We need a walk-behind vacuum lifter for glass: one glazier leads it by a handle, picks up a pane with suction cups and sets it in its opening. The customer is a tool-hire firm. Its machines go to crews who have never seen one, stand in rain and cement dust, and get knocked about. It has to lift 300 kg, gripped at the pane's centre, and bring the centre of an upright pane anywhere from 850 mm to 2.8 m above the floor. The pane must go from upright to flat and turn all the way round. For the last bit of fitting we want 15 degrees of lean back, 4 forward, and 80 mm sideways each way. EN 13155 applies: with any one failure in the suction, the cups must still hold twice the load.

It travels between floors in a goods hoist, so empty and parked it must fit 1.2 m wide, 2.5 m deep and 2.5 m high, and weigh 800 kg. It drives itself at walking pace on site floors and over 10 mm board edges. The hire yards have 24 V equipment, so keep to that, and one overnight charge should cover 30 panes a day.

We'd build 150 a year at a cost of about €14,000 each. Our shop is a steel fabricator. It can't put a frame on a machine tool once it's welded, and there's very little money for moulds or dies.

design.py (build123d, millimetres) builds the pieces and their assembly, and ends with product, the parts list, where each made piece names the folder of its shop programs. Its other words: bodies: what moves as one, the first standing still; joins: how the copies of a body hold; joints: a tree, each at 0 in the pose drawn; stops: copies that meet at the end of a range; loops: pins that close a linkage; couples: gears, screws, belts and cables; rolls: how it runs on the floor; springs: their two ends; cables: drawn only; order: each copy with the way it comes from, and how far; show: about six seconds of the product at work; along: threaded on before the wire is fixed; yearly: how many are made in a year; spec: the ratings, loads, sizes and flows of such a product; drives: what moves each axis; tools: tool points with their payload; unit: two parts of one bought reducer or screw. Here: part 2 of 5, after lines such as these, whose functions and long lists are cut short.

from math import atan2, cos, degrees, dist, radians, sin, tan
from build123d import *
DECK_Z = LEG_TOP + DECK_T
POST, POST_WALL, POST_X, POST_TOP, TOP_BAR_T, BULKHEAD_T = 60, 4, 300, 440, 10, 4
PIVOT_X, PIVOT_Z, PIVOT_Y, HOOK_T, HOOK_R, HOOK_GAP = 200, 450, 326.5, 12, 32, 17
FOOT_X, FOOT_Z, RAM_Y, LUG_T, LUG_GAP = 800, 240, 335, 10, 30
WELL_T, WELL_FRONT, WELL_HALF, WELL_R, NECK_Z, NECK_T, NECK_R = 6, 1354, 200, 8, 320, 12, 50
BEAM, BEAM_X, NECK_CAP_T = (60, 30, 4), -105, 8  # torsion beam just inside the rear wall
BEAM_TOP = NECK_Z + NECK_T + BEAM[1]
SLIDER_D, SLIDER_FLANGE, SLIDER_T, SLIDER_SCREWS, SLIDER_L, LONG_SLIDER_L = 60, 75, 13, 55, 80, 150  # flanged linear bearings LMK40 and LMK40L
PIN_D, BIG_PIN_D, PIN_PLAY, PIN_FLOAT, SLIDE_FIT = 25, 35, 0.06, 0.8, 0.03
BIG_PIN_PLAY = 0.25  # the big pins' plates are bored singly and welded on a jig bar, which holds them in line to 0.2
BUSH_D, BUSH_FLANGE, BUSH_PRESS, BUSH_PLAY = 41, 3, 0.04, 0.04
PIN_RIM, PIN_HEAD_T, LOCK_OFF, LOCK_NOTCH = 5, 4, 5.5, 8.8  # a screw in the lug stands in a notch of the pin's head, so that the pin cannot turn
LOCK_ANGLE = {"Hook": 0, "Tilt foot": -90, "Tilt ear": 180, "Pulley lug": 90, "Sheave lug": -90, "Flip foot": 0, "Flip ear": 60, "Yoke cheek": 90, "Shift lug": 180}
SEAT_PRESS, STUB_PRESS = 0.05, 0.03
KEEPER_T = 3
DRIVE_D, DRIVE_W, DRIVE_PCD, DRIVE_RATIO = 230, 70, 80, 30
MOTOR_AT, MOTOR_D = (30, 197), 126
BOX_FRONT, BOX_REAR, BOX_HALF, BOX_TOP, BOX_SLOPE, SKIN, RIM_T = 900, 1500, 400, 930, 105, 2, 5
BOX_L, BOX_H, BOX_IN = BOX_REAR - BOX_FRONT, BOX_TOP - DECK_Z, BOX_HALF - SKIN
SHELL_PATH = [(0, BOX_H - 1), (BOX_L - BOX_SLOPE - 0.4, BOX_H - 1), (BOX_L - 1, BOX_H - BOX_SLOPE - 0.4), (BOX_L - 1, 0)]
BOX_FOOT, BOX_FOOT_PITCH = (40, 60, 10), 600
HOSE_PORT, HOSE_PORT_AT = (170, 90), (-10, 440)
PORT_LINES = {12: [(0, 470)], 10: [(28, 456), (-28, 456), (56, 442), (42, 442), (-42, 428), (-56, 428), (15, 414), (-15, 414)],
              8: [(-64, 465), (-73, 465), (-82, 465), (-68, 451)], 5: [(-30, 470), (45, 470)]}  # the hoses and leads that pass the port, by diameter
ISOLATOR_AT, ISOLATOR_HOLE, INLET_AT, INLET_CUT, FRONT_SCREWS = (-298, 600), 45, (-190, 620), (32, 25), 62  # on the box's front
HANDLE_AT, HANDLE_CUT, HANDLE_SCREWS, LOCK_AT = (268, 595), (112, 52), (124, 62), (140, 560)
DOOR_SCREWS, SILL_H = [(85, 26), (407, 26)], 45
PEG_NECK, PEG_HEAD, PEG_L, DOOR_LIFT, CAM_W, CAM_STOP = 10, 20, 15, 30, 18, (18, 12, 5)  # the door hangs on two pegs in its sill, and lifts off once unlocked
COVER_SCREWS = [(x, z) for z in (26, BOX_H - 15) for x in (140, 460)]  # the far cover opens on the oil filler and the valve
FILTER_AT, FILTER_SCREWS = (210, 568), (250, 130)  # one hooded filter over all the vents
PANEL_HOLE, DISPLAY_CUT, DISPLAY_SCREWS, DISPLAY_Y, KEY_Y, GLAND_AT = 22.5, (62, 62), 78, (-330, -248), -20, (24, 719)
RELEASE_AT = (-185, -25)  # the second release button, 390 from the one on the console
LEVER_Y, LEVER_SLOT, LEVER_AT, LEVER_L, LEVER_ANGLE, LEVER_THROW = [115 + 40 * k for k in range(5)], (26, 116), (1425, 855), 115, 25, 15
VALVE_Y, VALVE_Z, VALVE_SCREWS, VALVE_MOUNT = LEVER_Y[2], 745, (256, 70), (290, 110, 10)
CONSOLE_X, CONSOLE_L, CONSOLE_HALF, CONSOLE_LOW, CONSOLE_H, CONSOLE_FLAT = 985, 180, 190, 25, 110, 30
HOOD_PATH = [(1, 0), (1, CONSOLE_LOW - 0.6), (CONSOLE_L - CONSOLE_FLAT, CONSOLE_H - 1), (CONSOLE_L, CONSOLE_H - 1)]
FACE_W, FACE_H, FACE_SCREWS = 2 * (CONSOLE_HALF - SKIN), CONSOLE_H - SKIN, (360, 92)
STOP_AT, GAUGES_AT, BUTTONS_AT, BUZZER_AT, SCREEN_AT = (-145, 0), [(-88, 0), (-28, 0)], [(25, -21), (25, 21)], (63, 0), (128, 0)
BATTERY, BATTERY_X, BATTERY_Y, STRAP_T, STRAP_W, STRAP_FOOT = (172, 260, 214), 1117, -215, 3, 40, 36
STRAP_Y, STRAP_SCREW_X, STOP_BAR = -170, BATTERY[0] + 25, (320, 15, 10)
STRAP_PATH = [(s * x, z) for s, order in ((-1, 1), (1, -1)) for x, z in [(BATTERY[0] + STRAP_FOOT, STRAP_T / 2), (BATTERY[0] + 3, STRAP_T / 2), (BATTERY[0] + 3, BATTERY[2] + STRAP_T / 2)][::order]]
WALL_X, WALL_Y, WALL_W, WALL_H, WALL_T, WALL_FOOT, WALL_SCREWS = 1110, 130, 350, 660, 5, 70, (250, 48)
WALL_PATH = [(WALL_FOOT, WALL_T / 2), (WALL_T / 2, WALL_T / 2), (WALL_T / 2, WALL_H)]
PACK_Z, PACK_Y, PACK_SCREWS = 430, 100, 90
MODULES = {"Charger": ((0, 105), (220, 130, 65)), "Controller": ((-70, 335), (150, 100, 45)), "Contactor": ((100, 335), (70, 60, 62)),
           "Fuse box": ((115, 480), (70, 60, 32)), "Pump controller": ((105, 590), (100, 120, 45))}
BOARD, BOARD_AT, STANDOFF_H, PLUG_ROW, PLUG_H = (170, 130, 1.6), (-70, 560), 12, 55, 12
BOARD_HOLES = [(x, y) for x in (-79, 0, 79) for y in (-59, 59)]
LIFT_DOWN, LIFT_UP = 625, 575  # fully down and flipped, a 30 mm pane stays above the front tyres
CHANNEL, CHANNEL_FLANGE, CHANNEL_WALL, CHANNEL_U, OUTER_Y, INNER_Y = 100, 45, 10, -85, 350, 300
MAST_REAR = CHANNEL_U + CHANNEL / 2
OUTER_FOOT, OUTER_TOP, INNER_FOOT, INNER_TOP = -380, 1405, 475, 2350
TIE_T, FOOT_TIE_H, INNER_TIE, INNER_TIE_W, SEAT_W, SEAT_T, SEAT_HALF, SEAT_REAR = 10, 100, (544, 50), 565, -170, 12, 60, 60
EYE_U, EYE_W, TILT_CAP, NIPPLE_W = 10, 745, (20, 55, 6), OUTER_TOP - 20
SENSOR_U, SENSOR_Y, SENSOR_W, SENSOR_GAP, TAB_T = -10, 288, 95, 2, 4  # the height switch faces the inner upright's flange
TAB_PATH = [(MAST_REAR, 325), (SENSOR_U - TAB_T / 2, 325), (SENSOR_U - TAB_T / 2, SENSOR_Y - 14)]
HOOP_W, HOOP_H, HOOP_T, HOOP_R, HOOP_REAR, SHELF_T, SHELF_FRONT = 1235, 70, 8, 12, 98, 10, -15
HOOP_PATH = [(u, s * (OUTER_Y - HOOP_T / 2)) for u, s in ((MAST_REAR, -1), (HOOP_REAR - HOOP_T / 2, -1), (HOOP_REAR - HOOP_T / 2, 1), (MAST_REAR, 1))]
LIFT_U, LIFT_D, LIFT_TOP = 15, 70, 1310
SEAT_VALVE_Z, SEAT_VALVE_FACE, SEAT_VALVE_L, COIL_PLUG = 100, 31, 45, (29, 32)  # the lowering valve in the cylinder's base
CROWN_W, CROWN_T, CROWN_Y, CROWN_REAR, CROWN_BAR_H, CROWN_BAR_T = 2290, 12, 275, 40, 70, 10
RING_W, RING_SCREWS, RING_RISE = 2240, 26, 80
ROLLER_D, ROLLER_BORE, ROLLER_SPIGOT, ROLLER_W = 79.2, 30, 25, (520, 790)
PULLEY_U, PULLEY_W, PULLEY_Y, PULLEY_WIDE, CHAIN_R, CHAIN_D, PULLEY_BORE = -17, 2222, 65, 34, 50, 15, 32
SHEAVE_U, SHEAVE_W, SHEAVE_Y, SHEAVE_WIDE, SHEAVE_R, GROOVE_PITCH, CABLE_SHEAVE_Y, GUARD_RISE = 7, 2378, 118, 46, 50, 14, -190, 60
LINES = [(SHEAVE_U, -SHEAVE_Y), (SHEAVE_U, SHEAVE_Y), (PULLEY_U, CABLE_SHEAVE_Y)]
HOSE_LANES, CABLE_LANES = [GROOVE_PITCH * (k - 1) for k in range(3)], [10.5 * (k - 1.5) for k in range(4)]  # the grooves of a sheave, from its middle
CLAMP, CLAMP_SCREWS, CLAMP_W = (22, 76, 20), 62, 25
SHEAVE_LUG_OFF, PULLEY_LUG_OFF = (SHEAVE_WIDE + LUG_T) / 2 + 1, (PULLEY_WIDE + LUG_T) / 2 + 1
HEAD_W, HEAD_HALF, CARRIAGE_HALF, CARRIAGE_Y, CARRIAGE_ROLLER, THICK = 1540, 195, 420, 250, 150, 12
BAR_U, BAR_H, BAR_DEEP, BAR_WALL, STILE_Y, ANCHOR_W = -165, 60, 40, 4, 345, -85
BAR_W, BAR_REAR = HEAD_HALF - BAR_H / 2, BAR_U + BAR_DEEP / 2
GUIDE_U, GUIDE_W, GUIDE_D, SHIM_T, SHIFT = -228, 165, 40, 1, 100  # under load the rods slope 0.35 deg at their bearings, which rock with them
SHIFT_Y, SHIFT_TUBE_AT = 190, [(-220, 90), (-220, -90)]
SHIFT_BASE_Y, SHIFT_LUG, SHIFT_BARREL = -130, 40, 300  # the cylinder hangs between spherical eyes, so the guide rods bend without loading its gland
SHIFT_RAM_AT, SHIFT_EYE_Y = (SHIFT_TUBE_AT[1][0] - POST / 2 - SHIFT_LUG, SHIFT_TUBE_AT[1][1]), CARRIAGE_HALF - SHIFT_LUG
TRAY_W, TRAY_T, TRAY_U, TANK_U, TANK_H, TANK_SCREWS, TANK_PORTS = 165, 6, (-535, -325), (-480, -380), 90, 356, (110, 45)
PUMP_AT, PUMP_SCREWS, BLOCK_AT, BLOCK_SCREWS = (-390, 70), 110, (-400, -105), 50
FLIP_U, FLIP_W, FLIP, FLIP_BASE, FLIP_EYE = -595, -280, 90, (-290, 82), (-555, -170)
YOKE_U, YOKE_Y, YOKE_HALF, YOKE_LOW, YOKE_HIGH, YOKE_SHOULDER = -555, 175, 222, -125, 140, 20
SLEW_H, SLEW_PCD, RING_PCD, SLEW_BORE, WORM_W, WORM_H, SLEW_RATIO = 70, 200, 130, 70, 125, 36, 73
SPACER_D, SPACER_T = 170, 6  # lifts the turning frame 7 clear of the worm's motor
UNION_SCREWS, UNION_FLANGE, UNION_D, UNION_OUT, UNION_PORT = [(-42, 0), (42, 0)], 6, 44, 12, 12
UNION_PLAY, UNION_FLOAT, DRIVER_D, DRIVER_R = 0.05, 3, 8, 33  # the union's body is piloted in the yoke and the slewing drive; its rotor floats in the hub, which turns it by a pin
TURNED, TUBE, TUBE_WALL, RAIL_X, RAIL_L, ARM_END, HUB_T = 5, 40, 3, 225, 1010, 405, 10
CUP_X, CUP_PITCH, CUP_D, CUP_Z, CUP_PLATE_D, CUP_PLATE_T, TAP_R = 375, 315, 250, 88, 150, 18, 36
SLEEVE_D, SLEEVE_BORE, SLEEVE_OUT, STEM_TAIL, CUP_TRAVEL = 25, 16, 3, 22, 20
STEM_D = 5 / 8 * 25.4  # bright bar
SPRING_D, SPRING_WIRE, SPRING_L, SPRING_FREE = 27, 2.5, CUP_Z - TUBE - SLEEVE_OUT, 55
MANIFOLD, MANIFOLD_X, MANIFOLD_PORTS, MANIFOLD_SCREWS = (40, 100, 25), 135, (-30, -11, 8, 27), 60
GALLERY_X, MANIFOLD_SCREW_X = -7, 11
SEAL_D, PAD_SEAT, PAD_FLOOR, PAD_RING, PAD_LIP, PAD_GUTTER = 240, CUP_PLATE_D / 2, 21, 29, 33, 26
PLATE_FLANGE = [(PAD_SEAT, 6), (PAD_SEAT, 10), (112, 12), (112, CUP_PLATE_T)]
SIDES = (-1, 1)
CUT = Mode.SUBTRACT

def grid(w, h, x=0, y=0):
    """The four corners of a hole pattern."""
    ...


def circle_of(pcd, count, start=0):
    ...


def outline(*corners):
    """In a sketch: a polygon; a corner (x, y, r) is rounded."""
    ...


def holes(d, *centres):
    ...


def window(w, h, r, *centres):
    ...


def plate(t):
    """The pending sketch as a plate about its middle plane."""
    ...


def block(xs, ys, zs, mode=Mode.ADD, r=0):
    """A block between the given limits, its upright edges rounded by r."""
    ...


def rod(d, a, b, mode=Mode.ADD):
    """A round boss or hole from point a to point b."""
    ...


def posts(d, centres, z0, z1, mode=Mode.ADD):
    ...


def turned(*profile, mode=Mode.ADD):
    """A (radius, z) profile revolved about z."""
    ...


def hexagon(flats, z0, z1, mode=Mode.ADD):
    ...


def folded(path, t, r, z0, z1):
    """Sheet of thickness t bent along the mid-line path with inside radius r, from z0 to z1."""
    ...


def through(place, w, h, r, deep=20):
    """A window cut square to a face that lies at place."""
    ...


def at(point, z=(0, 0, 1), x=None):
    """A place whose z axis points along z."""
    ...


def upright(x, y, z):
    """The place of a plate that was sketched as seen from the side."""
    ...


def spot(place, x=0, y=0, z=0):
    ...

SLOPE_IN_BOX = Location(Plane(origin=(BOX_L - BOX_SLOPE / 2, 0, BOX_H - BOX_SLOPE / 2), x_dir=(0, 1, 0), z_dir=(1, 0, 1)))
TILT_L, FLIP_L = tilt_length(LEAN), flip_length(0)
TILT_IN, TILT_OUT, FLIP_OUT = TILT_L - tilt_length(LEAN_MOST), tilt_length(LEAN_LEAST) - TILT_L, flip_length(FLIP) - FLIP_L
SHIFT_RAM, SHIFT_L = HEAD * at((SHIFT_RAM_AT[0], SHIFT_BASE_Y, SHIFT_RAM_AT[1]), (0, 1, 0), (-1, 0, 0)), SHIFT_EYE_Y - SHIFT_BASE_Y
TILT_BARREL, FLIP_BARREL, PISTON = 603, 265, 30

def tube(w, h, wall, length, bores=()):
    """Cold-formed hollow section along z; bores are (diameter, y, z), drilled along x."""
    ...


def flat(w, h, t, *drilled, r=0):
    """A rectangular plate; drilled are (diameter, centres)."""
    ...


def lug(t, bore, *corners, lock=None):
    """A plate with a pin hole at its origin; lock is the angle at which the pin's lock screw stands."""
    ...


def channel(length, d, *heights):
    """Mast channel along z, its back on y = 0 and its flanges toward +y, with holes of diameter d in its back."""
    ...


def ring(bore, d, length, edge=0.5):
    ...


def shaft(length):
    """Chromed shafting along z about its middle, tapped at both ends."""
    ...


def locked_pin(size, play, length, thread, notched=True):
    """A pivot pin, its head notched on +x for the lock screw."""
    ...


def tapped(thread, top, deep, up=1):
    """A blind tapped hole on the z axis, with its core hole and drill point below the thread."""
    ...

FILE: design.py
def make_drive_motor():
    with BuildPart() as p:
        turned((12.5, 0), (60, 0), (60, 40), (8.05, 40), (8.05, 36.1), (36, 36.1), (36, 3.9), (12.5, 3.9))
    return p.part


def make_drive_rotor():
    with BuildPart() as p:
        turned((0, -31), (12, -31), (12, 4), (35, 4), (35, 36), (8, 36), (8, 50), (0, 50))
    return p.part


def make_brake_cover():
    with BuildPart() as p:
        turned((8.5, 0), (MOTOR_D / 2, 0), (MOTOR_D / 2, 34), (MOTOR_D / 2 - 6, 40), (50, 40), (48, 37), (0, 37), (0, 12), (8.5, 12))
        with BuildSketch():
            with PolarLocations(MOTOR_D / 2, 30):
                Rectangle(6, 5)
        extrude(amount=40, mode=CUT)
    return p.part


def make_drive_wheel():
    half = DRIVE_W / 2
    with BuildPart() as p:
        turned((25.05, -20), (75, -20), (80, -half), (DRIVE_D / 2, -half, 10), (DRIVE_D / 2, half, 10), (80, half), (75, -8), (25.05, -8))
        posts(11, circle_of(DRIVE_PCD, 5), -20, -8, CUT)
    return p.part


def proximity_switch(below, above):
    with BuildPart() as p:
        rod(12, (0, 0, -below), (0, 0, above))
        hexagon(17, 0, 4)
    return p.part


# ---------------------------------------------------------------- power box
def box_side(inset=0):
    """In a sketch: the box as seen from the side."""
    skew = inset * tan(radians(22.5))
    outline((inset, 0), (BOX_L - inset, 0), (BOX_L - inset, BOX_H - BOX_SLOPE - skew, 2 * SKIN - inset), (BOX_L - BOX_SLOPE - skew, BOX_H - inset, 2 * SKIN - inset), (inset, BOX_H - inset))


DISPLAY_HOLES = [(y, s * DISPLAY_SCREWS / 2) for y in DISPLAY_Y for s in SIDES]


def make_box_shell():
    """Lid, control slope and rear wall, drawn as seen from the side."""
    slope = upright(0, 0, 0).inverse() * SLOPE_IN_BOX
    with BuildPart() as p:
        folded(SHELL_PATH, SKIN, SKIN, -BOX_IN, BOX_IN)
        block((BOX_L - 10, BOX_L + 10), (-1, NECK_Z + NECK_T + 2 - DECK_Z), (-WELL_HALF - 2, WELL_HALF + 2), CUT)
        block((BOX_L - 10, BOX_L + 10), (-1, BEAM_TOP + NECK_CAP_T + 2 - DECK_Z), (-NECK_R - 2, NECK_R + 2), CUT)
        for y in LEVER_Y:
            through(slope * Pos(y, 0), *LEVER_SLOT, 3)
        for y in DISPLAY_Y:
            through(slope * Pos(y, 0), *DISPLAY_CUT, 2)
        for d, centre in [(PANEL_HOLE, (KEY_Y, 0)), (PANEL_HOLE, RELEASE_AT), *[(4.5, c) for c in DISPLAY_HOLES]]:
            rod(d, spot(slope, *centre, -5), spot(slope, *centre, 5), CUT)
        rod(PANEL_HOLE, (BOX_L - 5, GLAND_AT[1] - DECK_Z, -GLAND_AT[0]), (BOX_L + 5, GLAND_AT[1] - DECK_Z, -GLAND_AT[0]), CUT)
        through(at((CONSOLE_X - BOX_FRONT + 80, BOX_H, 0), (0, 1, 0)), 90, 320, 15)  # under the console
    return p.part


def make_box_front():
    with BuildPart() as p:
        with BuildSketch():
            Rectangle(2 * BOX_IN, BOX_H - SKIN, align=(Align.CENTER, Align.MIN))
            with Locations((0, -DECK_Z)):
                window(*HOSE_PORT, 20, HOSE_PORT_AT)
                window(*INLET_CUT, 2, INLET_AT)
                holes(ISOLATOR_HOLE, ISOLATOR_AT)
                holes(4.5, *[(y + s * FRONT_SCREWS / 2, z) for y, z in (ISOLATOR_AT, INLET_AT) for s in SIDES])
        plate(SKIN)
    return p.part


def make_hose_grommet():
    w, h = HOSE_PORT
    with BuildPart() as p:
        for grow, zs in ((6, (-4, -1)), (0, (-1, 1)), (6, (1, 4))):
            block((-w / 2 - grow, w / 2 + grow), (-h / 2 - grow, h / 2 + grow), zs, r=20 + grow)
        for d, centres in PORT_LINES.items():  # it is slit to each hole, so that it goes round the lines
            posts(d + 0.1, [(y - HOSE_PORT_AT[0], z - HOSE_PORT_AT[1]) for y, z in centres], -4, 4, CUT)
    return p.part


def make_box_side():
    with BuildPart() as p:
        with BuildSketch():
            box_side()
            window(90, 6, 2.9, *[(x, 520 + 16 * k) for x in (150, 270) for k in range(7)])  # vents at the pump motor
            holes(4.5, *grid(*FILTER_SCREWS, *FILTER_AT))
            holes(5.5, *COVER_SCREWS)
        plate(SKIN)
    return p.part


def make_door_rim():
    (lx, lz), half = LOCK_AT, PEG_NECK / 2 + 0.3
    notches = [c for x, z in DOOR_SCREWS for c in ((x - 14, SILL_H, 3), (x - half, z + 10, 3), (x - half, z - half, 5), (x + half, z - half, 5), (x + half, z + 10, 3), (x + 14, SILL_H, 3))]
    with BuildPart() as p:
        with BuildSketch() as side:
            box_side(SKIN)
        with BuildSketch() as opening:
            outline((28, SILL_H, 10), *notches, (BOX_L - 28, SILL_H, 10), (BOX_L - 28, BOX_H - BOX_SLOPE - 12, 10), (BOX_L - BOX_SLOPE - 12, BOX_H - 28, 10), (28, BOX_H - 28, 10),
                    (28, lz + 60, 10), (lx - 32, lz + 20, 8), (lx - 32, lz - 20, 8), (28, lz - 60, 10))
        extrude(side.sketch, amount=RIM_T / 2, both=True)
        extrude(opening.sketch, amount=RIM_T, both=True, mode=CUT)
        posts(5, COVER_SCREWS, -RIM_T, RIM_T, CUT)
    return p.part


def make_door():
    with BuildPart() as p:
        with BuildSketch():
            box_side()
            window(*HANDLE_CUT, 4, HANDLE_AT)
            holes(4.5, *grid(*HANDLE_SCREWS, *HANDLE_AT))
            holes(PANEL_HOLE, LOCK_AT)
            holes(5.5, *DOOR_SCREWS)
        plate(SKIN)
    return p.part


def make_door_peg():
    neck, head, grip = PEG_NECK / 2, PEG_HEAD / 2, RIM_T + 0.5
    with BuildPart() as p:
        turned((0, -PEG_L), (head - 0.5, -PEG_L), (head, 0.5 - PEG_L), (head, -grip - 2), (head - 2, -grip), (neck, -grip), (neck, 0), (0, 0))
        tapped(5, 0, 8)
    return p.part


def make_cam_stop():
    return flat(*CAM_STOP, r=2)  # lies over the locked cam, so that the door cannot be lifted


def make_door_handle():
    w, h = HANDLE_CUT
    with BuildPart() as p:
        block((-68, 68), (-38, 38), (0, 3), r=6)
        block((-w / 2 + 0.3, w / 2 - 0.3), (-h / 2 + 0.3, h / 2 - 0.3), (-18, 0), r=4)
        block((-w / 2 + 2, w / 2 - 2), (-h / 2 + 2, h / 2 - 2), (-16, 3), CUT, r=3)
        block((-w / 2, w / 2), (8, h / 2), (0, 3))
        posts(4.5, grid(*HANDLE_SCREWS), 0, 3, CUT)
    return p.part


def panel_unit(head, high, deep):
    """A fitting for a 22.5 mm panel hole (IEC 60947-5-1), its bezel on z = 0."""
    with BuildPart() as p:
        turned((0, -deep), (11, -deep), (11, 0), (head / 2, 0), (head / 2, high - 1.5), (head / 2 - 1.5, high), (head / 2 - 3, high), (head / 2 - 3, high - 1), (0, high - 1))
    return p.part


LOCK_DEEP, CAM_T = 12, 2


def make_door_lock():
    with BuildPart() as p:
        add(panel_unit(30, 5, LOCK_DEEP))
        block((-1, 1), (-6, 6), (1, 5), CUT)
        posts(5, [(0, 0)], -LOCK_DEEP, -3, CUT)
    return p.part


CAM_PATH = [(9, -CAM_T / 2), (-19, -CAM_T / 2), (-29, LOCK_DEEP - SKIN - RIM_T - CAM_T / 2), (-44, LOCK_DEEP - SKIN - RIM_T - CAM_T / 2)]


def make_lock_cam():
    with BuildPart() as p:
        folded(CAM_PATH, CAM_T, CAM_T, -CAM_W / 2, CAM_W / 2)
        rod(5.5, (0, -5, 0), (0, 5, 0), CUT)
    return p.part


def make_key_switch():
    with BuildPart() as p:
        add(panel_unit(30, 12, 36))
        block((-1.2, 1.2), (-5, 5), (10, 20))
        rod(26, (-1.5, 0, 30), (1.5, 0, 30))
    return p.part


def make_release_button():
    with BuildPart() as p:  # it lies sunk in its shroud
        turned((0, -40), (11, -40), (11, 0), (16, 0), (16, 12), (15, 13), (13, 13), (13, 6), (0, 6))
    return p.part


def front_flange(high):
    block((-38, 38), (-high / 2, high / 2), (0, 4), r=6)
    posts(4.5, [(s * FRONT_SCREWS / 2, 0) for s in SIDES], 0, 4, CUT)


def make_isolator():
    with BuildPart() as p:
        front_flange(56)
        rod(ISOLATOR_HOLE - 1, (0, 0, -30), (0, 0, 12))
        block((-5, 5), (-28, 28), (12, 32), r=4)
        posts(10, [(s * 12, 0) for s in SIDES], -45, -30)
    return p.part


def make_charging_inlet():
    w, h = INLET_CUT
    with BuildPart() as p:
        front_flange(42)
        block((0.3 - w / 2, w / 2 - 0.3), (0.3 - h / 2, h / 2 - 0.3), (-28, 0), r=2)
        block((-21, 21), (-18, 18), (4, 12), r=4)
    return p.part


def make_vent_filter():
    """Its mat lies over the vents, behind a hood that is open below (+y)."""
    w, h = FILTER_SCREWS
    with BuildPart() as p:
        block((-w / 2 - 8, w / 2 + 8), (-h / 2 - 8, h / 2 + 8), (0, 4), r=6)
        block((-113, 113), (-57, 57), (4, 34), r=6)
        block((-110, 110), (-54, 60), (20, 31), CUT)
        posts(4.5, grid(w, h), 0, 4, CUT)
    return p.part


def make_stop_button():
    with BuildPart() as p:
        turned((0, -45), (11, -45), (11, 0), (15, 0), (15, 8), (9, 8), (9, 14), (20, 14), (20, 26, 8), (0, 26))
    return p.part


def make_cable_gland():
    with BuildPart() as p:
        turned((0, -12), (11, -12), (11, 0), (12, 0), (12, 14, 5), (0, 14))
        hexagon(26, 0, 4)
        Hole(3.55)
    return p.part


def make_display():
    with BuildPart() as p:
        block((-38, 38), (-46, 46), (0, 4), r=3)
        block((-30.5, 30.5), (-30.5, 30.5), (-24, 0), r=2)
        block((-31, 31), (-31, 31), (3.4, 4), CUT, r=2)
        posts(4.5, [(0, s * DISPLAY_SCREWS / 2) for s in SIDES], 0, 4, CUT)
    return p.part


def make_box_foot():
    return flat(*BOX_FOOT, (8, [(0, 0)]))


def make_console_side():
    with BuildPart() as p:
        with BuildSketch():
            outline((0, 0), (CONSOLE_L, 0), (CONSOLE_L, CONSOLE_H), (CONSOLE_L - CONSOLE_FLAT - 0.3, CONSOLE_H, 4), (0, CONSOLE_LOW, 4))
        plate(SKIN)
    return p.part


def make_console_hood():
    with BuildPart() as p:
        folded(HOOD_PATH, SKIN, SKIN, -FACE_W / 2, FACE_W / 2)
    return p.part


def make_console_rim():
    with BuildPart() as p:
        with BuildSketch():
            Rectangle(FACE_W, FACE_H)
            window(FACE_W - 30, FACE_H - 16, 6, (0, 0))
            holes(4, *grid(*FACE_SCREWS))
        plate(RIM_T)
    return p.part


SCREEN_HOLES = [(SCREEN_AT[0], s * DISPLAY_SCREWS / 2) for s in SIDES]
FACE_UNITS = [STOP_AT, *GAUGES_AT, *BUTTONS_AT, BUZZER_AT]


def make_console_face():
    with BuildPart() as p:
        with BuildSketch():
            RectangleRounded(FACE_W - 1, FACE_H - 1, 2)
            holes(PANEL_HOLE, *FACE_UNITS)
            window(*DISPLAY_CUT, 2, SCREEN_AT)
            holes(4.5, *SCREEN_HOLES)
            holes(4.5, *grid(*FACE_SCREWS))
        plate(SKIN)
    return p.part


def make_valve_mount():
    return flat(*VALVE_MOUNT, (8, grid(*VALVE_SCREWS)), r=5)


VALVE_X = BOX_REAR - SKIN - VALVE_MOUNT[2]
VALVE_PORTS, VALVE_FRONT, PORT_FACE, REGULATOR_L, RELIEF_AT = (-72, -32), -92, -62, 50, (LEVER_Y[0] - VALVE_Y, -20)
FLIP_RELIEF_AT = (LEVER_Y[1] - VALVE_Y, -20)
REGULATOR_AT, REGULATOR_OUT = (VALVE_PORTS[0], LEVER_Y[0] - VALVE_Y), (18, 40)  # in the lift's one port


def make_control_valve():
    """Five-spool monoblock valve, its back on x = 0."""
    px, pz = LEVER_AT[0] - VALVE_X, LEVER_AT[1] - VALVE_Z
    with BuildPart() as p:
        block((VALVE_FRONT, 0), (-112, 112), (-50, 55), r=6)
        block((-11, 0), (-140, 140), (-50, 50))
        for y in [v - VALVE_Y for v in LEVER_Y]:
            rod(30, (px, y, 55), (px, y, pz - 18))
            for s in SIDES:
                block((px - 10, px + 10), sorted((y + s * 6.1, y + s * 11)), (pz - 18, pz + 10))
            rod(8, (px, y - 8, pz), (px, y + 8, pz))
            posts(22, [(x, y) for x in VALVE_PORTS], PORT_FACE, -50)
        posts(14, [REGULATOR_AT], PORT_FACE, PORT_FACE + 14, CUT)
        for relief in (RELIEF_AT, FLIP_RELIEF_AT):
            rod(20, (VALVE_FRONT, *relief), (VALVE_FRONT + 28, *relief), CUT)
        for y in (10, 70):
            rod(22, (VALVE_FRONT - 12, y, 0), (VALVE_FRONT, y, 0))
        for y, z in grid(*VALVE_SCREWS):
            rod(9, (-11, y, z), (0, y, z), CUT)
    return p.part


def make_flow_regulator():
    reach, z = REGULATOR_OUT
    with BuildPart() as p:  # its outlet is a swivel elbow
        rod(14, (0, 0, -11), (0, 0, REGULATOR_L))
        hexagon(19, 0, z - 10)
        rod(13, (0, 0, z), (-reach, 0, z))
        posts(5, [(0, 0)], -11, z + 3, CUT)
        rod(5, (0, 0, z), (-reach, 0, z), CUT)
    return p.part


def make_lift_relief():
    with BuildPart() as p:
        turned((0, -25), (10, -25), (10, 38), (6, 42), (6, 48), (0, 48))
        hexagon(24, 0, 12)
    return p.part


def make_valve_lever():
    with BuildPart() as p:
        turned((0, 6), (5, 6), (5, 62), (8, 66), (11, LEVER_L, 7), (0, LEVER_L))
        rod(22, (0, -6, 0), (0, 6, 0))
        rod(8.1, (0, -6, 0), (0, 6, 0), CUT)
    return p.part


def make_battery():
    w, l, h = BATTERY
    with BuildPart() as p:
        block((-w / 2, w / 2), (-l / 2, l / 2), (0, h), r=6)
        posts(16, [(s * 50, -95) for s in SIDES], h, h + 12)
    return p.part


def make_battery_strap():
    with BuildPart() as p:
        folded(STRAP_PATH, STRAP_T, STRAP_T, -STRAP_W / 2, STRAP_W / 2)
        for s in SIDES:
            rod(6.6, (s * STRAP_SCREW_X, -1, 0), (s * STRAP_SCREW_X, 5, 0), CUT)
    return p.part


MODULE_SCREWS = [(x + s * (size[0] / 2 + 8), z) for (x, z), size in MODULES.values() for s in SIDES]
BOARD_SCREWS = [(BOARD_AT[0] + x, BOARD_AT[1] + y) for x, y in BOARD_HOLES]
PACK_HOLES = [(s * PACK_SCREWS / 2, PACK_Z) for s in SIDES]


def make_partition():
    """Carries the power pack on its back and the electrics on its face (x = 0)."""
    with BuildPart() as p:
        folded(WALL_PATH, WALL_T, WALL_T + 1, -WALL_W / 2, WALL_W / 2)
        for d, centres in ((5, MODULE_SCREWS), (4.2, BOARD_SCREWS), (11, PACK_HOLES)):
            for x, z in centres:
                rod(d, (0, z, x), (WALL_T, z, x), CUT)
        for s in SIDES:
            rod(9, (WALL_SCREWS[1], 0, s * WALL_SCREWS[0] / 2), (WALL_SCREWS[1], WALL_T, s * WALL_SCREWS[0] / 2), CUT)
    return p.part


def make_partition_rib():
    wide = WALL_FOOT - WALL_T
    with BuildPart() as p:
        with BuildSketch():
            outline((8, 0), (wide, 0), (wide, 40, 30), (15, PACK_Z - 40, 8), (0, PACK_Z - 40), (0, 8))
        plate(WALL_T)
    return p.part


def make_pack_block():
    with BuildPart() as p:
        block((-75, 75), (-PACK_Y, 75), (-35, 35), r=10)
        for x, _ in PACK_HOLES:
            rod(10, (x, -PACK_Y, 0), (x, -PACK_Y + 20, 0), CUT)
        for y in (-30, 30):
            rod(22, (75, y, 0), (92, y, 0))
    return p.part


def make_pack_motor():
    with BuildPart() as p:
        turned((0, 0), (62, 0), (62, 175), (58, 175), (58, 215, 10), (0, 215))
        for z in (130, 160):
            rod(12, (55, 0, z), (76, 0, z))
    return p.part


def make_pack_tank():
    with BuildPart() as p:
        turned((0, -365), (90, -365, 20), (90, -15, 12), (62, -15), (62, 0), (0, 0))
        rod(30, (0, 80, -50), (0, 118, -25))
    return p.part


def module(name, fins=0):
    """An electrical unit with a screw ear at each end."""
    w, h, deep = MODULES[name][1]
    with BuildPart() as p:
        block((-w / 2, w / 2), (-h / 2, h / 2), (0, deep), r=5)
        block((-w / 2 - 16, w / 2 + 16), (-12, 12), (0, 5), r=4)
        posts(5.5, [(s * (w / 2 + 8), 0) for s in SIDES], 0, 5, CUT)
        for k in range(fins):
            x = (k + 0.5) * (w - 20) / fins - w / 2 + 10
            block((x - 3, x + 3), (-h / 2, h / 2), (deep - 8, deep), CUT)
    return p.part


def make_vacuum_board():
    with BuildPart() as p:
        with BuildSketch():
            Rectangle(*BOARD[:2])
            holes(3.2, *BOARD_HOLES)
        extrude(amount=BOARD[2])
    return p.part


# ---------------------------------------------------------------- outer mast
def make_outer_upright():
    return channel(OUTER_TOP - OUTER_FOOT, 10, NIPPLE_W - OUTER_FOOT)


def make_grease_nipple():
    with BuildPart() as p:  # DIN 71412 A; it greases the rollers' track, as the bushes need no grease
        turned((0, -6), (5, -6), (5, 0), (3.2, 4), (2.4, 7), (3.2, 9), (2, 12), (0, 12))
        hexagon(11, 0, 4)
    return p.part


def make_foot_tie():
    high = SEAT_W - OUTER_FOOT
    half = [(OUTER_Y - 10, 0), (OUTER_Y - 10, FOOT_TIE_H, 5), (SEAT_HALF + 70, FOOT_TIE_H, 30), (SEAT_HALF + 10, high, 5)]
    with BuildPart() as p:
        with BuildSketch():
            outline(*half, *[(-y, *rest) for y, *rest in half[::-1]])
        plate(TIE_T)
    return p.part


SEAT_FRONT = MAST_REAR + TIE_T


def make_ram_seat():
    return lug(SEAT_T, 13, (SEAT_FRONT - LIFT_U, -SEAT_HALF), (SEAT_REAR - LIFT_U, -SEAT_HALF, 15), (SEAT_REAR - LIFT_U, SEAT_HALF, 15), (SEAT_FRONT - LIFT_U, SEAT_HALF))


def make_seat_rib():
    with BuildPart() as p:
        with BuildSketch():
            outline((0, 0), (0, -130), (12, -130, 5), (78, -15, 10), (78, 0))
        plate(LUG_T)
    return p.part


def make_pivot_lug():
    return lug(THICK, BUSH_D, (MAST_REAR, -70), (38, -28, 36), (38, 28, 36), (MAST_REAR, 70))


def make_pivot_bush():
    bore, out, face = (BIG_PIN_D + BUSH_PLAY) / 2, (BUSH_D + BUSH_PRESS) / 2, 0.5 - BUSH_FLANGE
    with BuildPart() as p:
        turned((bore + 0.5, face), (25, face), (25, 0), (out, 0), (out, THICK - 0.7), (out - 0.7, THICK), (bore + 0.5, THICK), (bore, THICK - 0.5), (bore, face + 0.5))
    return p.part


def make_tilt_lug():
    front = CHANNEL_U - CHANNEL / 2 + 8 - EYE_U
    return lug(LUG_T, PIN_D, (front, -45, 5), (-30, -45, 30), (30, -24, 26), (30, 24, 26), (-30, 45, 30), (front, 45, 5))


def make_tilt_ear():
    return lug(LUG_T, PIN_D, (MAST_REAR - EYE_U, -45), (30, -24, 26), (30, 24, 26), (MAST_REAR - EYE_U, 45), lock=LOCK_ANGLE["Tilt ear"])


def make_tilt_cap():
    return flat(*TILT_CAP, r=2)


def make_switch_tab():
    with BuildPart() as p:
        folded(TAB_PATH, TAB_T, TAB_T, -16, 16)
        rod(12, (SENSOR_U - TAB_T, SENSOR_Y, 0), (SENSOR_U, SENSOR_Y, 0), CUT)
    return p.part


def make_hoop():
    with BuildPart() as p:
        folded(HOOP_PATH, HOOP_T, HOOP_R, -HOOP_H / 2, HOOP_H / 2)
    return p.part


def line_ways(side):
    """In a sketch: the windows and tapped holes for the line clamps, behind (1) or in front of (-1) the sheaves."""
    for u, y in LINES:
        window(18, 46, 6, (u + side * SHEAVE_R, y))
        holes(6, *[(u + side * SHEAVE_R, y + s * CLAMP_SCREWS / 2) for s in SIDES])


def line_clamp(d, lanes):
    """Grips the lines of one sheave; its two jaws are drawn as one."""
    w, l, h = CLAMP
    with BuildPart() as p:
        block((-w / 2, w / 2), (-l / 2, l / 2), (0, h), r=4)
        posts(d + 0.1, [(0, y) for y in lanes], 0, h, CUT)
        posts(6.6, [(0, s * CLAMP_SCREWS / 2) for s in SIDES], 0, h, CUT)
    return p.part


def make_hoop_shelf():
    half, rear = OUTER_Y - HOOP_T, HOOP_REAR - HOOP_T
    with BuildPart() as p:
        with BuildSketch():
            outline((SHELF_FRONT, -half), (rear, -half, HOOP_R + 3), (rear, half, HOOP_R + 3), (SHELF_FRONT, half))
            holes(LIFT_D + 0.6, (LIFT_U, 0))
            window(30, 56, 2, (SHELF_FRONT, 0))
            window(40, 24, 4, (LIFT_U + LIFT_D / 2 - 3, 0))
            holes(17, *[(PULLEY_U + CHAIN_R, s * PULLEY_Y) for s in SIDES])
            line_ways(1)
        plate(SHELF_T)
    return p.part


MAST_PIN_L, RAM_PIN_L = 2 * HOOK_T + HOOK_GAP + PIN_FLOAT, 2 * LUG_T + LUG_GAP + PIN_FLOAT
SHEAVE_PIN_L, PULLEY_PIN_L = 2 * SHEAVE_LUG_OFF + LUG_T + PIN_FLOAT, 2 * (PULLEY_Y + PULLEY_LUG_OFF) + LUG_T + PIN_FLOAT


def make_mast_pin(notched=True):
    return locked_pin(BIG_PIN_D, BIG_PIN_PLAY, MAST_PIN_L, 10, notched)


def make_ram_pin(notched=True):
    return locked_pin(PIN_D, PIN_PLAY, RAM_PIN_L, 8, notched)


LOAD_PIN_PLUG = PIN_HEAD_T + 30

def make_load_pin():
    """The flip cylinder's base pin, which measures the load's moment; the lock screw keeps it square to the force."""
    with BuildPart() as p:
        add(make_ram_pin())
        rod(16, (0, 0, -LOAD_PIN_PLUG), (0, 0, -PIN_HEAD_T))
    return p.part


def make_sheave_pin(notched=True):
    return locked_pin(PIN_D, PIN_PLAY, SHEAVE_PIN_L, 8, notched)


def make_pulley_pin(notched=True):
    return locked_pin(PIN_D, PIN_PLAY, PULLEY_PIN_L, 8, notched)


def make_keeper():
    return ring(8.5, 33, KEEPER_T, 0)


def make_large_keeper():
    return ring(10.5, 44, KEEPER_T, 0)


def barrel(d, bore, rod_d, length, stroke, gland):
    """A welded cylinder along z from its base pin, with its two oil ports toward +x."""
    with BuildPart() as p:
        turned((0, 36), (d / 2 - 6, 36), (d / 2, 42), (d / 2, length - gland), (d / 2 + 2, length - gland), (d / 2 + 2, length - 3), (d / 2 - 1, length), (0, length))
        rod(46, (0, -14.5, 0), (0, 14.5, 0))
        block((-18, 18), (-14.5, 14.5), (0, 38))
        for z in (55, length - gland - 15):
            rod(20, (0, 0, z), (d / 2 + 14, 0, z))
        rod(PIN_D, (0, -20, 0), (0, 20, 0), CUT)
        posts(bore, [(0, 0)], length - gland - stroke - PISTON, length - gland, CUT)
        posts(rod_d + 0.1, [(0, 0)], length - gland, length, CUT)
    return p.part


def piston_rod(bore, d, piston_top, eye, neck):
    """Piston, rod and rod eye, in the barrel's coordinates."""
    with BuildPart() as p:
        turned((0, piston_top - PISTON), (bore / 2 - 0.05, piston_top - PISTON), (bore / 2 - 0.05, piston_top), (d / 2, piston_top), (d / 2, eye - neck), (0, eye - neck))
        block((-18, 18), (-14.5, 14.5), (eye - neck, eye), r=6)
        rod(44, (0, -14.5, eye), (0, 14.5, eye))
        rod(PIN_D, (0, -20, eye), (0, 20, eye), CUT)
    return p.part


def make_tilt_barrel():
    return barrel(62, 50, 28, TILT_BARREL, TILT_IN + TILT_OUT, 40)


def make_tilt_rod():
    return piston_rod(50, 28, TILT_BARREL - 40 - TILT_OUT, TILT_L, 75)


def make_flip_barrel():
    return barrel(73, 63, 28, FLIP_BARREL, FLIP_OUT, 28)


def make_flip_rod():
    return piston_rod(63, 28, FLIP_BARREL - 28 - FLIP_OUT, FLIP_L, 35)


LIFT_L = LIFT_TOP - SEAT_W
LIFT_GLAND, LIFT_PORT, LIFT_ELBOW, LIFT_SEAMS = LIFT_L - 50, 60, LIFT_D / 2 + 8, (600, 900, 1290)
LIFT_FLOOR = LIFT_GLAND - LIFT_UP - LIFT_DOWN - PISTON


def make_lift_barrel():
    r = LIFT_D / 2
    seams = [c for z in LIFT_SEAMS for c in ((r, z - 2), (r - 1, z), (r, z + 2))]
    with BuildPart() as p:
        turned((0, 0), (r - 1, 0), (r, 1), *seams, (r, LIFT_GLAND - 2), (r - 2, LIFT_GLAND), (r, LIFT_GLAND + 2), (r, LIFT_L - 3), (r - 3, LIFT_L), (18.05, LIFT_L), (18.05, LIFT_GLAND),
               (25, LIFT_GLAND), (25, LIFT_FLOOR), (0, LIFT_FLOOR))
        block((r - 5, LIFT_ELBOW + 9), (-10, 10), (LIFT_PORT - 10, LIFT_PORT + 10), r=3)
        posts(10, [(0, 0)], LIFT_PORT - 10, LIFT_FLOOR, CUT)  # the oil comes in through the lowering valve, under the piston at every height
        for d, y in ((30, -SEAT_VALVE_FACE), (20, 18 - SEAT_VALVE_FACE), (17, SEAT_VALVE_L + 2 - SEAT_VALVE_FACE)):
            rod(d, (0, -r, SEAT_VALVE_Z), (0, y, SEAT_VALVE_Z), CUT)
        rod(6, (0, 0, LIFT_PORT), (LIFT_ELBOW, 0, LIFT_PORT), CUT)
        posts(6, [(LIFT_ELBOW, 0)], LIFT_PORT - 4, LIFT_PORT + 10, CUT)
        posts(12, [(0, 0)], 0, 25, CUT)
    return p.part


def make_lowering_valve():
    """A seat valve that lets oil into the lift cylinder, and out only while its coil is live."""
    with BuildPart() as p:
        turned((0, -SEAT_VALVE_L), (7.5, -SEAT_VALVE_L), (8.45, 1 - SEAT_VALVE_L), (8.45, -14), (10, -14), (10, 12), (18, 12), (18, 52), (9, 52), (9, 60), (6, 60), (6, 68), (0, 68))
        hexagon(24, 0, 10)
        block((-10, 10), (0, COIL_PLUG[0]), (COIL_PLUG[1] - 10, COIL_PLUG[1] + 10), r=2)
    return p.part


def make_lift_rod():
    piston, top = LIFT_GLAND - LIFT_UP, CROWN_W - SEAT_W
    with BuildPart() as p:
        turned((0, piston - PISTON), (24.95, piston - PISTON), (24.95, piston), (18, piston), (18, top), (8, top), (8, top - 30), (0, top - 30))
    return p.part


# ---------------------------------------------------------------- inner mast
def make_inner_upright():
    return channel(INNER_TOP - INNER_FOOT, ROLLER_SPIGOT, *[w - INNER_FOOT for w in ROLLER_W])


def make_inner_tie():
    return flat(*INNER_TIE, TIE_T, r=3)


def make_crown_ear():
    long = CROWN_REAR - MAST_REAR
    with BuildPart() as p:
        with BuildSketch():
            outline((0, 0), (0, -108), (30, -100, 20), (long, -CROWN_BAR_H), (long, 0))
        plate(LUG_T)
    return p.part


def make_crown_plate():
    return flat(CROWN_REAR - MAST_REAR, 2 * (CROWN_Y - LUG_T), CROWN_T, (17, [(LIFT_U - (CROWN_REAR + MAST_REAR) / 2, 0)]))


def make_crown_bar():
    with BuildPart() as p:
        with BuildSketch():
            RectangleRounded(2 * CROWN_Y, CROWN_BAR_H, 3)
            window(SHEAVE_WIDE + 6, 32, 4, *[(s * SHEAVE_Y, CROWN_BAR_H / 2) for s in SIDES])
            holes(8, *[(s * RING_SCREWS / 2, RING_W + RING_RISE - INNER_TOP + CROWN_BAR_H / 2) for s in SIDES])
        plate(CROWN_BAR_T)
    return p.part


def make_lifting_ring():
    with BuildPart() as p:
        with BuildSketch():
            outline((-12, 0), (12, 0), (12, 45, 10), (25, 60, 10), (25, RING_RISE + 14, 6), (-25, RING_RISE + 14, 6), (-25, 60, 10), (-12, 45, 10))
            Circle(27)
            holes(28, (0, 0))
            holes(9, *[(s * RING_SCREWS / 2, RING_RISE) for s in SIDES])
        plate(6)
    return p.part


def make_pulley_lug():
    top = CROWN_W - PULLEY_W
    return lug(LUG_T, PIN_D, (-26, -26, 25), (22, -26, 25), (48, top), (MAST_REAR - PULLEY_U, top), (-26, top - 25, 20), lock=LOCK_ANGLE["Pulley lug"])


def make_sheave_lug():
    low = CROWN_W + CROWN_T - SHEAVE_W
    return lug(LUG_T, PIN_D, (-34, low), (28, low), (28, 15, 30), (12, GUARD_RISE + 7, 6), (-12, GUARD_RISE + 7, 6), (-28, 15, 30), lock=LOCK_ANGLE["Sheave lug"])


def make_hose_guard():
    with BuildPart() as p:
        rod(8, (0, 0, -SHEAVE_LUG_OFF + LUG_T / 2), (0, 0, SHEAVE_LUG_OFF - LUG_T / 2))
    return p.part


def sheave(groove, lanes):
    bore, half, root, rim = PIN_D / 2 + 0.1, SHEAVE_WIDE / 2, SHEAVE_R - groove / 2, SHEAVE_R + 2
    grooves = [c for z in lanes for c in ((rim, z - groove / 2), (root, z - groove / 2), (root, z + groove / 2), (rim, z + groove / 2))]
    with BuildPart() as p:
        turned((bore, 0.5 - half), (bore + 0.5, -half), (rim, -half), *grooves, (rim, half), (bore + 0.5, half), (bore, half - 0.5))
    return p.part


def make_hose_sheave():
    return sheave(11, HOSE_LANES)


def make_cable_sheave():
    return sheave(8.5, CABLE_LANES)


def make_chain_pulley():
    bore, half, tread = PULLEY_BORE / 2, PULLEY_WIDE / 2, CHAIN_R - CHAIN_D / 2
    side = [(bore, half - 0.5), (bore + 0.5, half), (tread + 8, half), (tread + 9, half - 1), (tread + 9, 11.5), (tread, 11.5)]  # for leaf chain BL534, its pins 20.3 long
    with BuildPart() as p:
        turned(*[(r, -z) for r, z in side], *side[::-1])
    return p.part


def make_pulley_bush():
    return ring(PIN_D + BUSH_PLAY, PULLEY_BORE + BUSH_PRESS, PULLEY_WIDE + 1)


def make_chain_anchor():
    with BuildPart() as p:
        rod(16, (0, 0, -30), (0, 0, 35))
        block((-9, 9), (-10, 10), (35, 65))
    return p.part


def make_roller_stub():
    spigot, seat = ROLLER_SPIGOT / 2 - 0.05, (ROLLER_BORE + STUB_PRESS) / 2
    with BuildPart() as p:
        turned((0, -10), (spigot - 0.7, -10), (spigot, -9.3), (spigot, 0), (24, 0), (24, 8), (seat, 8), (seat, 32), (seat - 1, 33), (0, 33))
    return p.part


def make_roller_inner():
    bore = ROLLER_BORE / 2
    with BuildPart() as p:  # its end carries the side roller
        turned((bore + 1, 8), (20, 8), (20, 36), (23, 36), (23, 38), (12, 39.8), (0, 39.8), (0, 33.5), (bore, 33.5), (bore, 9))
    return p.part


def make_roller():
    with BuildPart() as p:
        turned((20.03, 8.1), (ROLLER_D / 2, 8.1, 2), (ROLLER_D / 2, 35.9, 3), (20.03, 35.9))
    return p.part


# ---------------------------------------------------------------- carriage, shift frame and yoke
def make_carriage_side():
    with BuildPart() as p:
        with BuildSketch():
            outline((BAR_REAR - CHANNEL_U, -HEAD_HALF + 5), (36, -HEAD_HALF + 5, 20), (36, HEAD_HALF - 5, 20), (BAR_REAR - CHANNEL_U, HEAD_HALF - 5))
            holes(ROLLER_SPIGOT + 0.2, *[(0, s * CARRIAGE_ROLLER) for s in SIDES])
        plate(THICK)
    return p.part


def make_carriage_bar():
    return tube(BAR_DEEP, BAR_H, BAR_WALL, 2 * CARRIAGE_HALF)


def make_carriage_stile():
    return flat(50, 2 * (HEAD_HALF - BAR_H), TIE_T)


def make_carriage_end():
    u, w = SHIFT_RAM_AT
    with BuildPart() as p:
        with BuildSketch():
            half = [(BAR_REAR + 5 - GUIDE_U, HEAD_HALF + 6, 5), (-34, HEAD_HALF + 6, 25), (u - 32 - GUIDE_U, 40 - w, 30)]
            outline(*half, *[(x, -y, r) for x, y, r in half[::-1]])
            holes(17.5, *[(0, s * GUIDE_W) for s in SIDES])  # room to set the rods parallel
        plate(THICK)
    return p.part


def make_anchor_bar():
    with BuildPart() as p:
        with BuildSketch():
            outline((-68, -CARRIAGE_Y + THICK), (16, -CARRIAGE_Y + THICK), (26, -110, 20), (26, 110, 20), (16, CARRIAGE_Y - THICK), (-68, CARRIAGE_Y - THICK))
            holes(17, *[(0, s * PULLEY_Y) for s in SIDES])
        plate(THICK)
    return p.part


def make_anchor_rib():
    return flat(2 * (CARRIAGE_Y - THICK), 40, TIE_T)


def make_clamp_bar():
    with BuildPart() as p:
        with BuildSketch():
            with Locations((MAST_REAR - 30, 0)):
                RectangleRounded(58, 2 * (CARRIAGE_Y - THICK), 3)
            window(20, 46, 2, *[(MAST_REAR, s * SHEAVE_Y) for s in SIDES])  # the hoses are laid in from behind
            window(28, 28, 5, *[(PULLEY_U - CHAIN_R, s * PULLEY_Y) for s in SIDES])
            line_ways(-1)
        plate(SHELF_T)
    return p.part


def make_guide_rod():
    return shaft(2 * CARRIAGE_HALF - SHIM_T)


PUMP_HOLES = [(PUMP_AT[0], PUMP_AT[1] + s * PUMP_SCREWS / 2) for s in SIDES] + [(BLOCK_AT[0], BLOCK_AT[1] + s * BLOCK_SCREWS / 2) for s in SIDES]


def make_shift_side():
    rear, top, front, boss = GUIDE_U + 40, GUIDE_W + 43, YOKE_U + THICK + 3, 37
    with BuildPart() as p:
        with BuildSketch():
            outline((rear, -top, 12), (rear, top, 12), (GUIDE_U - 45, top, 20), (GUIDE_U - 85, TRAY_W, 20), (front, TRAY_W, 3), (front, FLIP_W + 100, 60),
                    (FLIP_U - boss, FLIP_W + 18, 36), (FLIP_U - boss, FLIP_W - boss, 36), (FLIP_U + 15, FLIP_W - boss, 36), (FLIP_U + 130, -top, 80))
            for s in SIDES:  # a bearing has room to find its rod's line before its screws are tightened
                holes(SLIDER_D + 1, (GUIDE_U, s * GUIDE_W))
                holes(8, *grid(SLIDER_SCREWS, SLIDER_SCREWS, GUIDE_U, s * GUIDE_W))
            holes(BUSH_D, (FLIP_U, FLIP_W))
            holes(60, SHIFT_RAM_AT)  # the shift cylinder goes in here with its ports
            window(44, 26, 4, (SHIFT_RAM_AT[0] - 22, SHIFT_RAM_AT[1]))
            holes(48, FLIP_BASE)  # the load pin goes in here
            holes(6.6, *PUMP_HOLES)
        plate(THICK)
    return p.part


def make_shift_tube():
    return tube(POST, POST, POST_WALL, 2 * SHIFT_Y)


def make_flip_foot():
    rear, middle = SHIFT_TUBE_AT[0][0] - POST / 2 - FLIP_BASE[0], SHIFT_TUBE_AT[0][1] - FLIP_BASE[1]
    return lug(LUG_T, PIN_D, (rear, middle - 22), (rear, middle + 22), (-24, 24, 22), (-24, -26, 22), (12, -26, 20), lock=LOCK_ANGLE["Flip foot"])


def make_shift_lug():
    return lug(LUG_T, PIN_D, (SHIFT_LUG, -26), (SHIFT_LUG, 26), (-28, 26, 24), (-28, -26, 24), lock=LOCK_ANGLE["Shift lug"])


TRAY_MID = sum(TRAY_U) / 2


def make_tank_tray():
    return flat(TRAY_U[1] - TRAY_U[0], 2 * SHIFT_Y + THICK, TRAY_T, (6, [(u - TRAY_MID, s * TANK_SCREWS / 2) for u in TANK_U for s in SIDES]), (40, [(0, s * 80) for s in SIDES]), r=3)


def make_vacuum_tank():
    half = TANK_SCREWS / 2
    with BuildPart() as p:
        rod(76, (0, -half + 16, 42), (0, half - 16, 42))
        fillet(p.edges().filter_by(GeomType.CIRCLE), 18)
        block((-14, 14), (-half - 9, half + 9), (0, 4.5), r=4)
        posts(6.6, [(0, s * half) for s in SIDES], 0, 4.5, CUT)
        posts(14, [(0, y) for y in TANK_PORTS], 70, TANK_H)
        posts(18, [(0, 0)], 70, TANK_H)
        posts(10, [(0, 0)], TANK_H - 10, TANK_H, CUT)
    return p.part


def make_tank_gauge():
    """A Bourdon gauge, which needs no current; its dial faces -y."""
    with BuildPart() as p:
        rod(10, (0, 0, -8), (0, 0, 0))
        hexagon(14, 0, 14)
        rod(52, (0, -16, 37), (0, 10, 37))
        fillet(p.edges().filter_by(GeomType.CIRCLE).group_by(Axis.Y)[0], 2)
        rod(45, (0, -16, 37), (0, -15, 37), CUT)
    return p.part


def make_vacuum_pump():
    with BuildPart() as p:
        block((-30, 30), (-70, 70), (0, 14), r=5)
        rod(58, (0, -72, 42), (0, 20, 42))
        block((-48, 48), (20, 72), (10, 72), r=8)
        posts(6, [(0, s * PUMP_SCREWS / 2) for s in SIDES], 0, 10, CUT)
    return p.part


def make_vacuum_block():
    with BuildPart() as p:
        block((-45, 45), (-36, 36), (0, 30), r=4)
        posts(34, [(-22, -12)], 30, 85)
        block((8, 40), (-30, 0), (30, 70), r=3)
        posts(24, [(22, 20)], 30, 62)
        posts(6, [(0, s * BLOCK_SCREWS / 2) for s in SIDES], 0, 12, CUT)
    return p.part


def make_shift_barrel():
    return barrel(50, 40, 20, SHIFT_BARREL, 2 * SHIFT, 28)


def make_shift_rod():
    return piston_rod(40, 20, SHIFT_BARREL - 28 - SHIFT, SHIFT_L, 35)


def make_yoke_plate():
    with BuildPart() as p:
        with BuildSketch():
            half = [(YOKE_HALF, YOKE_LOW, 3), (YOKE_HALF, YOKE_SHOULDER + 6, 10), (90, YOKE_HIGH, 20)]
            outline(*half, *[(-y, w, r) for y, w, r in half[::-1]])
            holes(SLEW_BORE, (0, 0))
            holes(11, *circle_of(SLEW_PCD, 6))
            holes(5, *UNION_SCREWS)
        plate(THICK)
    return p.part


def make_yoke_cheek():
    """A pair of them forks each side of the shift frame; they stand on the yoke plate's face and hook under its edge."""
    face, edge, top = YOKE_U - FLIP_U, YOKE_LOW - FLIP_W, YOKE_SHOULDER - FLIP_W
    return lug(THICK, BIG_PIN_D, (-35, -34, 32), (34, -34, 32), (face + THICK, edge), (face, edge), (face, top), (face - 12, top, 4), (-18, edge, 80), (-35, 15, 60),
               lock=LOCK_ANGLE["Yoke cheek"])


def make_yoke_rib():
    """Lies under the yoke plate's edge and carries the flip cylinder's pull from the ears, which stand in its notch, out to the cheeks."""
    half = [(0, LUG_GAP / 2 + LUG_T), (THICK, LUG_GAP / 2 + LUG_T), (THICK, YOKE_Y), (-32, YOKE_Y), (-58, 40, 60)]
    with BuildPart() as p:
        with BuildSketch():
            outline(*half, *[(u, -y, *r) for u, y, *r in half[::-1]])
        plate(TIE_T)
    return p.part


def make_flip_ear():
    """Stands on the yoke plate's back and hooks under its edge and the rib."""
    face, edge = YOKE_U - FLIP_EYE[0], YOKE_LOW - FLIP_EYE[1]
    back = face + THICK
    return lug(LUG_T, PIN_D, (-25, -25, 23), (22, -25, 23), (back + 32, edge, 40), (back + 10, edge + 60, 5), (back, edge + 60), (back, edge), (face, edge), (face, edge - TIE_T),
               (face - 45, edge - TIE_T), lock=LOCK_ANGLE["Flip ear"])


def make_slew_housing():
    """Worm slewing drive; its back on z = 0, its worm above the axis."""
    with BuildPart() as p:
        turned((SLEW_BORE / 2, 0), (122, 0), (122, 52), (112, 60), (90.05, 60), (90.05, 52.1), (103, 52.1), (103, 19.9), (90.05, 19.9), (90.05, 14), (SLEW_BORE / 2, 14))
        rod(64, (-110, WORM_W, WORM_H), (110, WORM_W, WORM_H))
        turned((0, 19.9), (103, 19.9), (103, 52.1), (0, 52.1), mode=CUT)
        rod(45, (-90, WORM_W, WORM_H), (90, WORM_W, WORM_H), CUT)
        rod(20.1, (-104, WORM_W, WORM_H), (110, WORM_W, WORM_H), CUT)
        posts(10, circle_of(SLEW_PCD, 6), 0, 16, CUT)
    return p.part


def make_slew_ring():
    with BuildPart() as p:
        turned((SLEW_BORE / 2, 15), (90, 15), (90, 20), (102, 20), (102, 52), (90, 52), (90, SLEW_H), (SLEW_BORE / 2, SLEW_H))
        posts(10, circle_of(RING_PCD, 6), SLEW_H - 22, SLEW_H, CUT)
    return p.part


def make_slew_worm():
    with BuildPart() as p:
        turned((0, -102), (10, -102), (10, -89.9), (22, -89.9), (22, 89.9), (10, 89.9), (10, 130), (0, 130))
    return p.part


def make_union_body():
    """Fixed half of the vacuum union, flanged to the back of the yoke; its pilot lines the slewing drive up with it."""
    back, pilot = -THICK - UNION_FLANGE, (SLEW_BORE - UNION_PLAY) / 2
    with BuildPart() as p:
        turned((0, back), (50, back), (50, -THICK), (pilot, -THICK), (pilot, 12), (pilot - 1, 13), (30, 13), (30, 50), (18.05, 50), (18.05, 40.1), (22.05, 40.1), (22.05, -0.1), (0, -0.1))
        posts(5.5, UNION_SCREWS, back, -THICK, CUT)
    return p.part


def make_union_rotor():
    r, top = UNION_D / 2, SLEW_H + SPACER_T + HUB_T + UNION_OUT
    with BuildPart() as p:
        turned((0, 0), (r, 0), (r, 40), (18, 40), (18, 51), (r, 51), (r, top - 1), (r - 1, top), (0, top))
        rod(DRIVER_D, (0, 0, top - UNION_OUT - HUB_T / 2), (0, DRIVER_R, top - UNION_OUT - HUB_T / 2))
    return p.part


def make_slew_motor():
    with BuildPart() as p:
        turned((10.05, 0), (33, 0), (33, 12), (30, 14), (30, 112, 5), (0, 112), (0, 22), (10.05, 22))
        for z in (60, 92):
            rod(18, (0, 0, z), (0, -42, z))
    return p.part


# ---------------------------------------------------------------- cup frame
def make_frame_rail():
    return tube(TUBE, TUBE, TUBE_WALL, RAIL_L)


def make_frame_rung():
    return tube(TUBE, TUBE, TUBE_WALL, 2 * RAIL_X - TUBE)


ARM_START = RAIL_X + TUBE / 2


def make_cup_arm():
    return tube(TUBE, TUBE, TUBE_WALL, ARM_END - ARM_START, [(SLEEVE_D, 0, CUP_X - ARM_START)])


def make_tube_plug():
    half = TUBE / 2 - TUBE_WALL
    with BuildPart() as p:
        block((-half, half), (-half, half), (-12, 0), r=TUBE_WALL)
        block((-TUBE / 2, TUBE / 2), (-TUBE / 2, TUBE / 2), (0, 3), r=2 * TUBE_WALL)
    return p.part


MANIFOLDS = [Location((s * MANIFOLD_X, 0, 0), (0, 0, 90 - 90 * s)) for s in (1, -1)]
MANIFOLD_HOLES = [spot(m, MANIFOLD_SCREW_X, s * MANIFOLD_SCREWS / 2)[:2] for m in MANIFOLDS for s in SIDES]


def make_frame_hub():
    with BuildPart() as p:
        with BuildSketch():
            RectangleRounded(2 * RAIL_X + 10, CUP_PITCH + 10, 15)
            holes(UNION_D + 2 * UNION_FLOAT, (0, 0))
            window(DRIVER_D + 1, DRIVER_R, 2, (0, DRIVER_R / 2 + UNION_FLOAT + 1))  # the slot for the rotor's pin
            holes(11, *circle_of(RING_PCD, 6))
            holes(5, *MANIFOLD_HOLES)
            window(90, 50, 15, *grid(290, 200))
        plate(HUB_T)
    return p.part


def make_hub_spacer():
    with BuildPart() as p:
        with BuildSketch():
            Circle(SPACER_D / 2)
            holes(RING_PCD - 40, (0, 0))
            holes(11, *circle_of(RING_PCD, 6))
        plate(SPACER_T)
    return p.part


def make_cup_sleeve():
    bore, out, seat, nose = SLEEVE_BORE / 2, SLEEVE_D / 2 - 0.05, TUBE + SLEEVE_OUT, CUP_Z - CUP_TRAVEL
    with BuildPart() as p:  # its nose guides the spring and stops the cup
        turned((bore + 0.5, -SLEEVE_OUT), (out - 0.5, -SLEEVE_OUT), (out, 0.5 - SLEEVE_OUT), (out, TUBE), (15, TUBE), (15, seat), (10.5, seat), (10.5, nose - 0.5), (10, nose),
               (bore + 0.5, nose), (bore, nose - 0.5), (bore, 0.5 - SLEEVE_OUT))
    return p.part


def make_cup_stem():
    r, collar, tail, tip = STEM_D / 2, -SLEEVE_OUT - 2, -SLEEVE_OUT - STEM_TAIL, CUP_Z + CUP_PLATE_T - 0.5
    with BuildPart() as p:
        turned((0, tail), (5, tail), (6, tail + 1), (6, collar - 3), (4.7, collar - 3), (4.7, collar), (6, collar), (6, -SLEEVE_OUT), (r, -SLEEVE_OUT), (r, CUP_Z), (4.7, CUP_Z),
               (4.7, CUP_Z + 3), (6, CUP_Z + 3), (6, tip - 1), (5, tip), (0, tip))
    return p.part


def make_cup_spring():
    return ring(SPRING_D - 2 * SPRING_WIRE, SPRING_D, SPRING_L, 0)


def make_cup_plate():
    with BuildPart() as p:
        turned((6, 0), (PAD_SEAT - 15, 0), *PLATE_FLANGE, (6, CUP_PLATE_T))
        posts(10, [(-TAP_R, 0)], 0, CUP_PLATE_T, CUT)
    return p.part
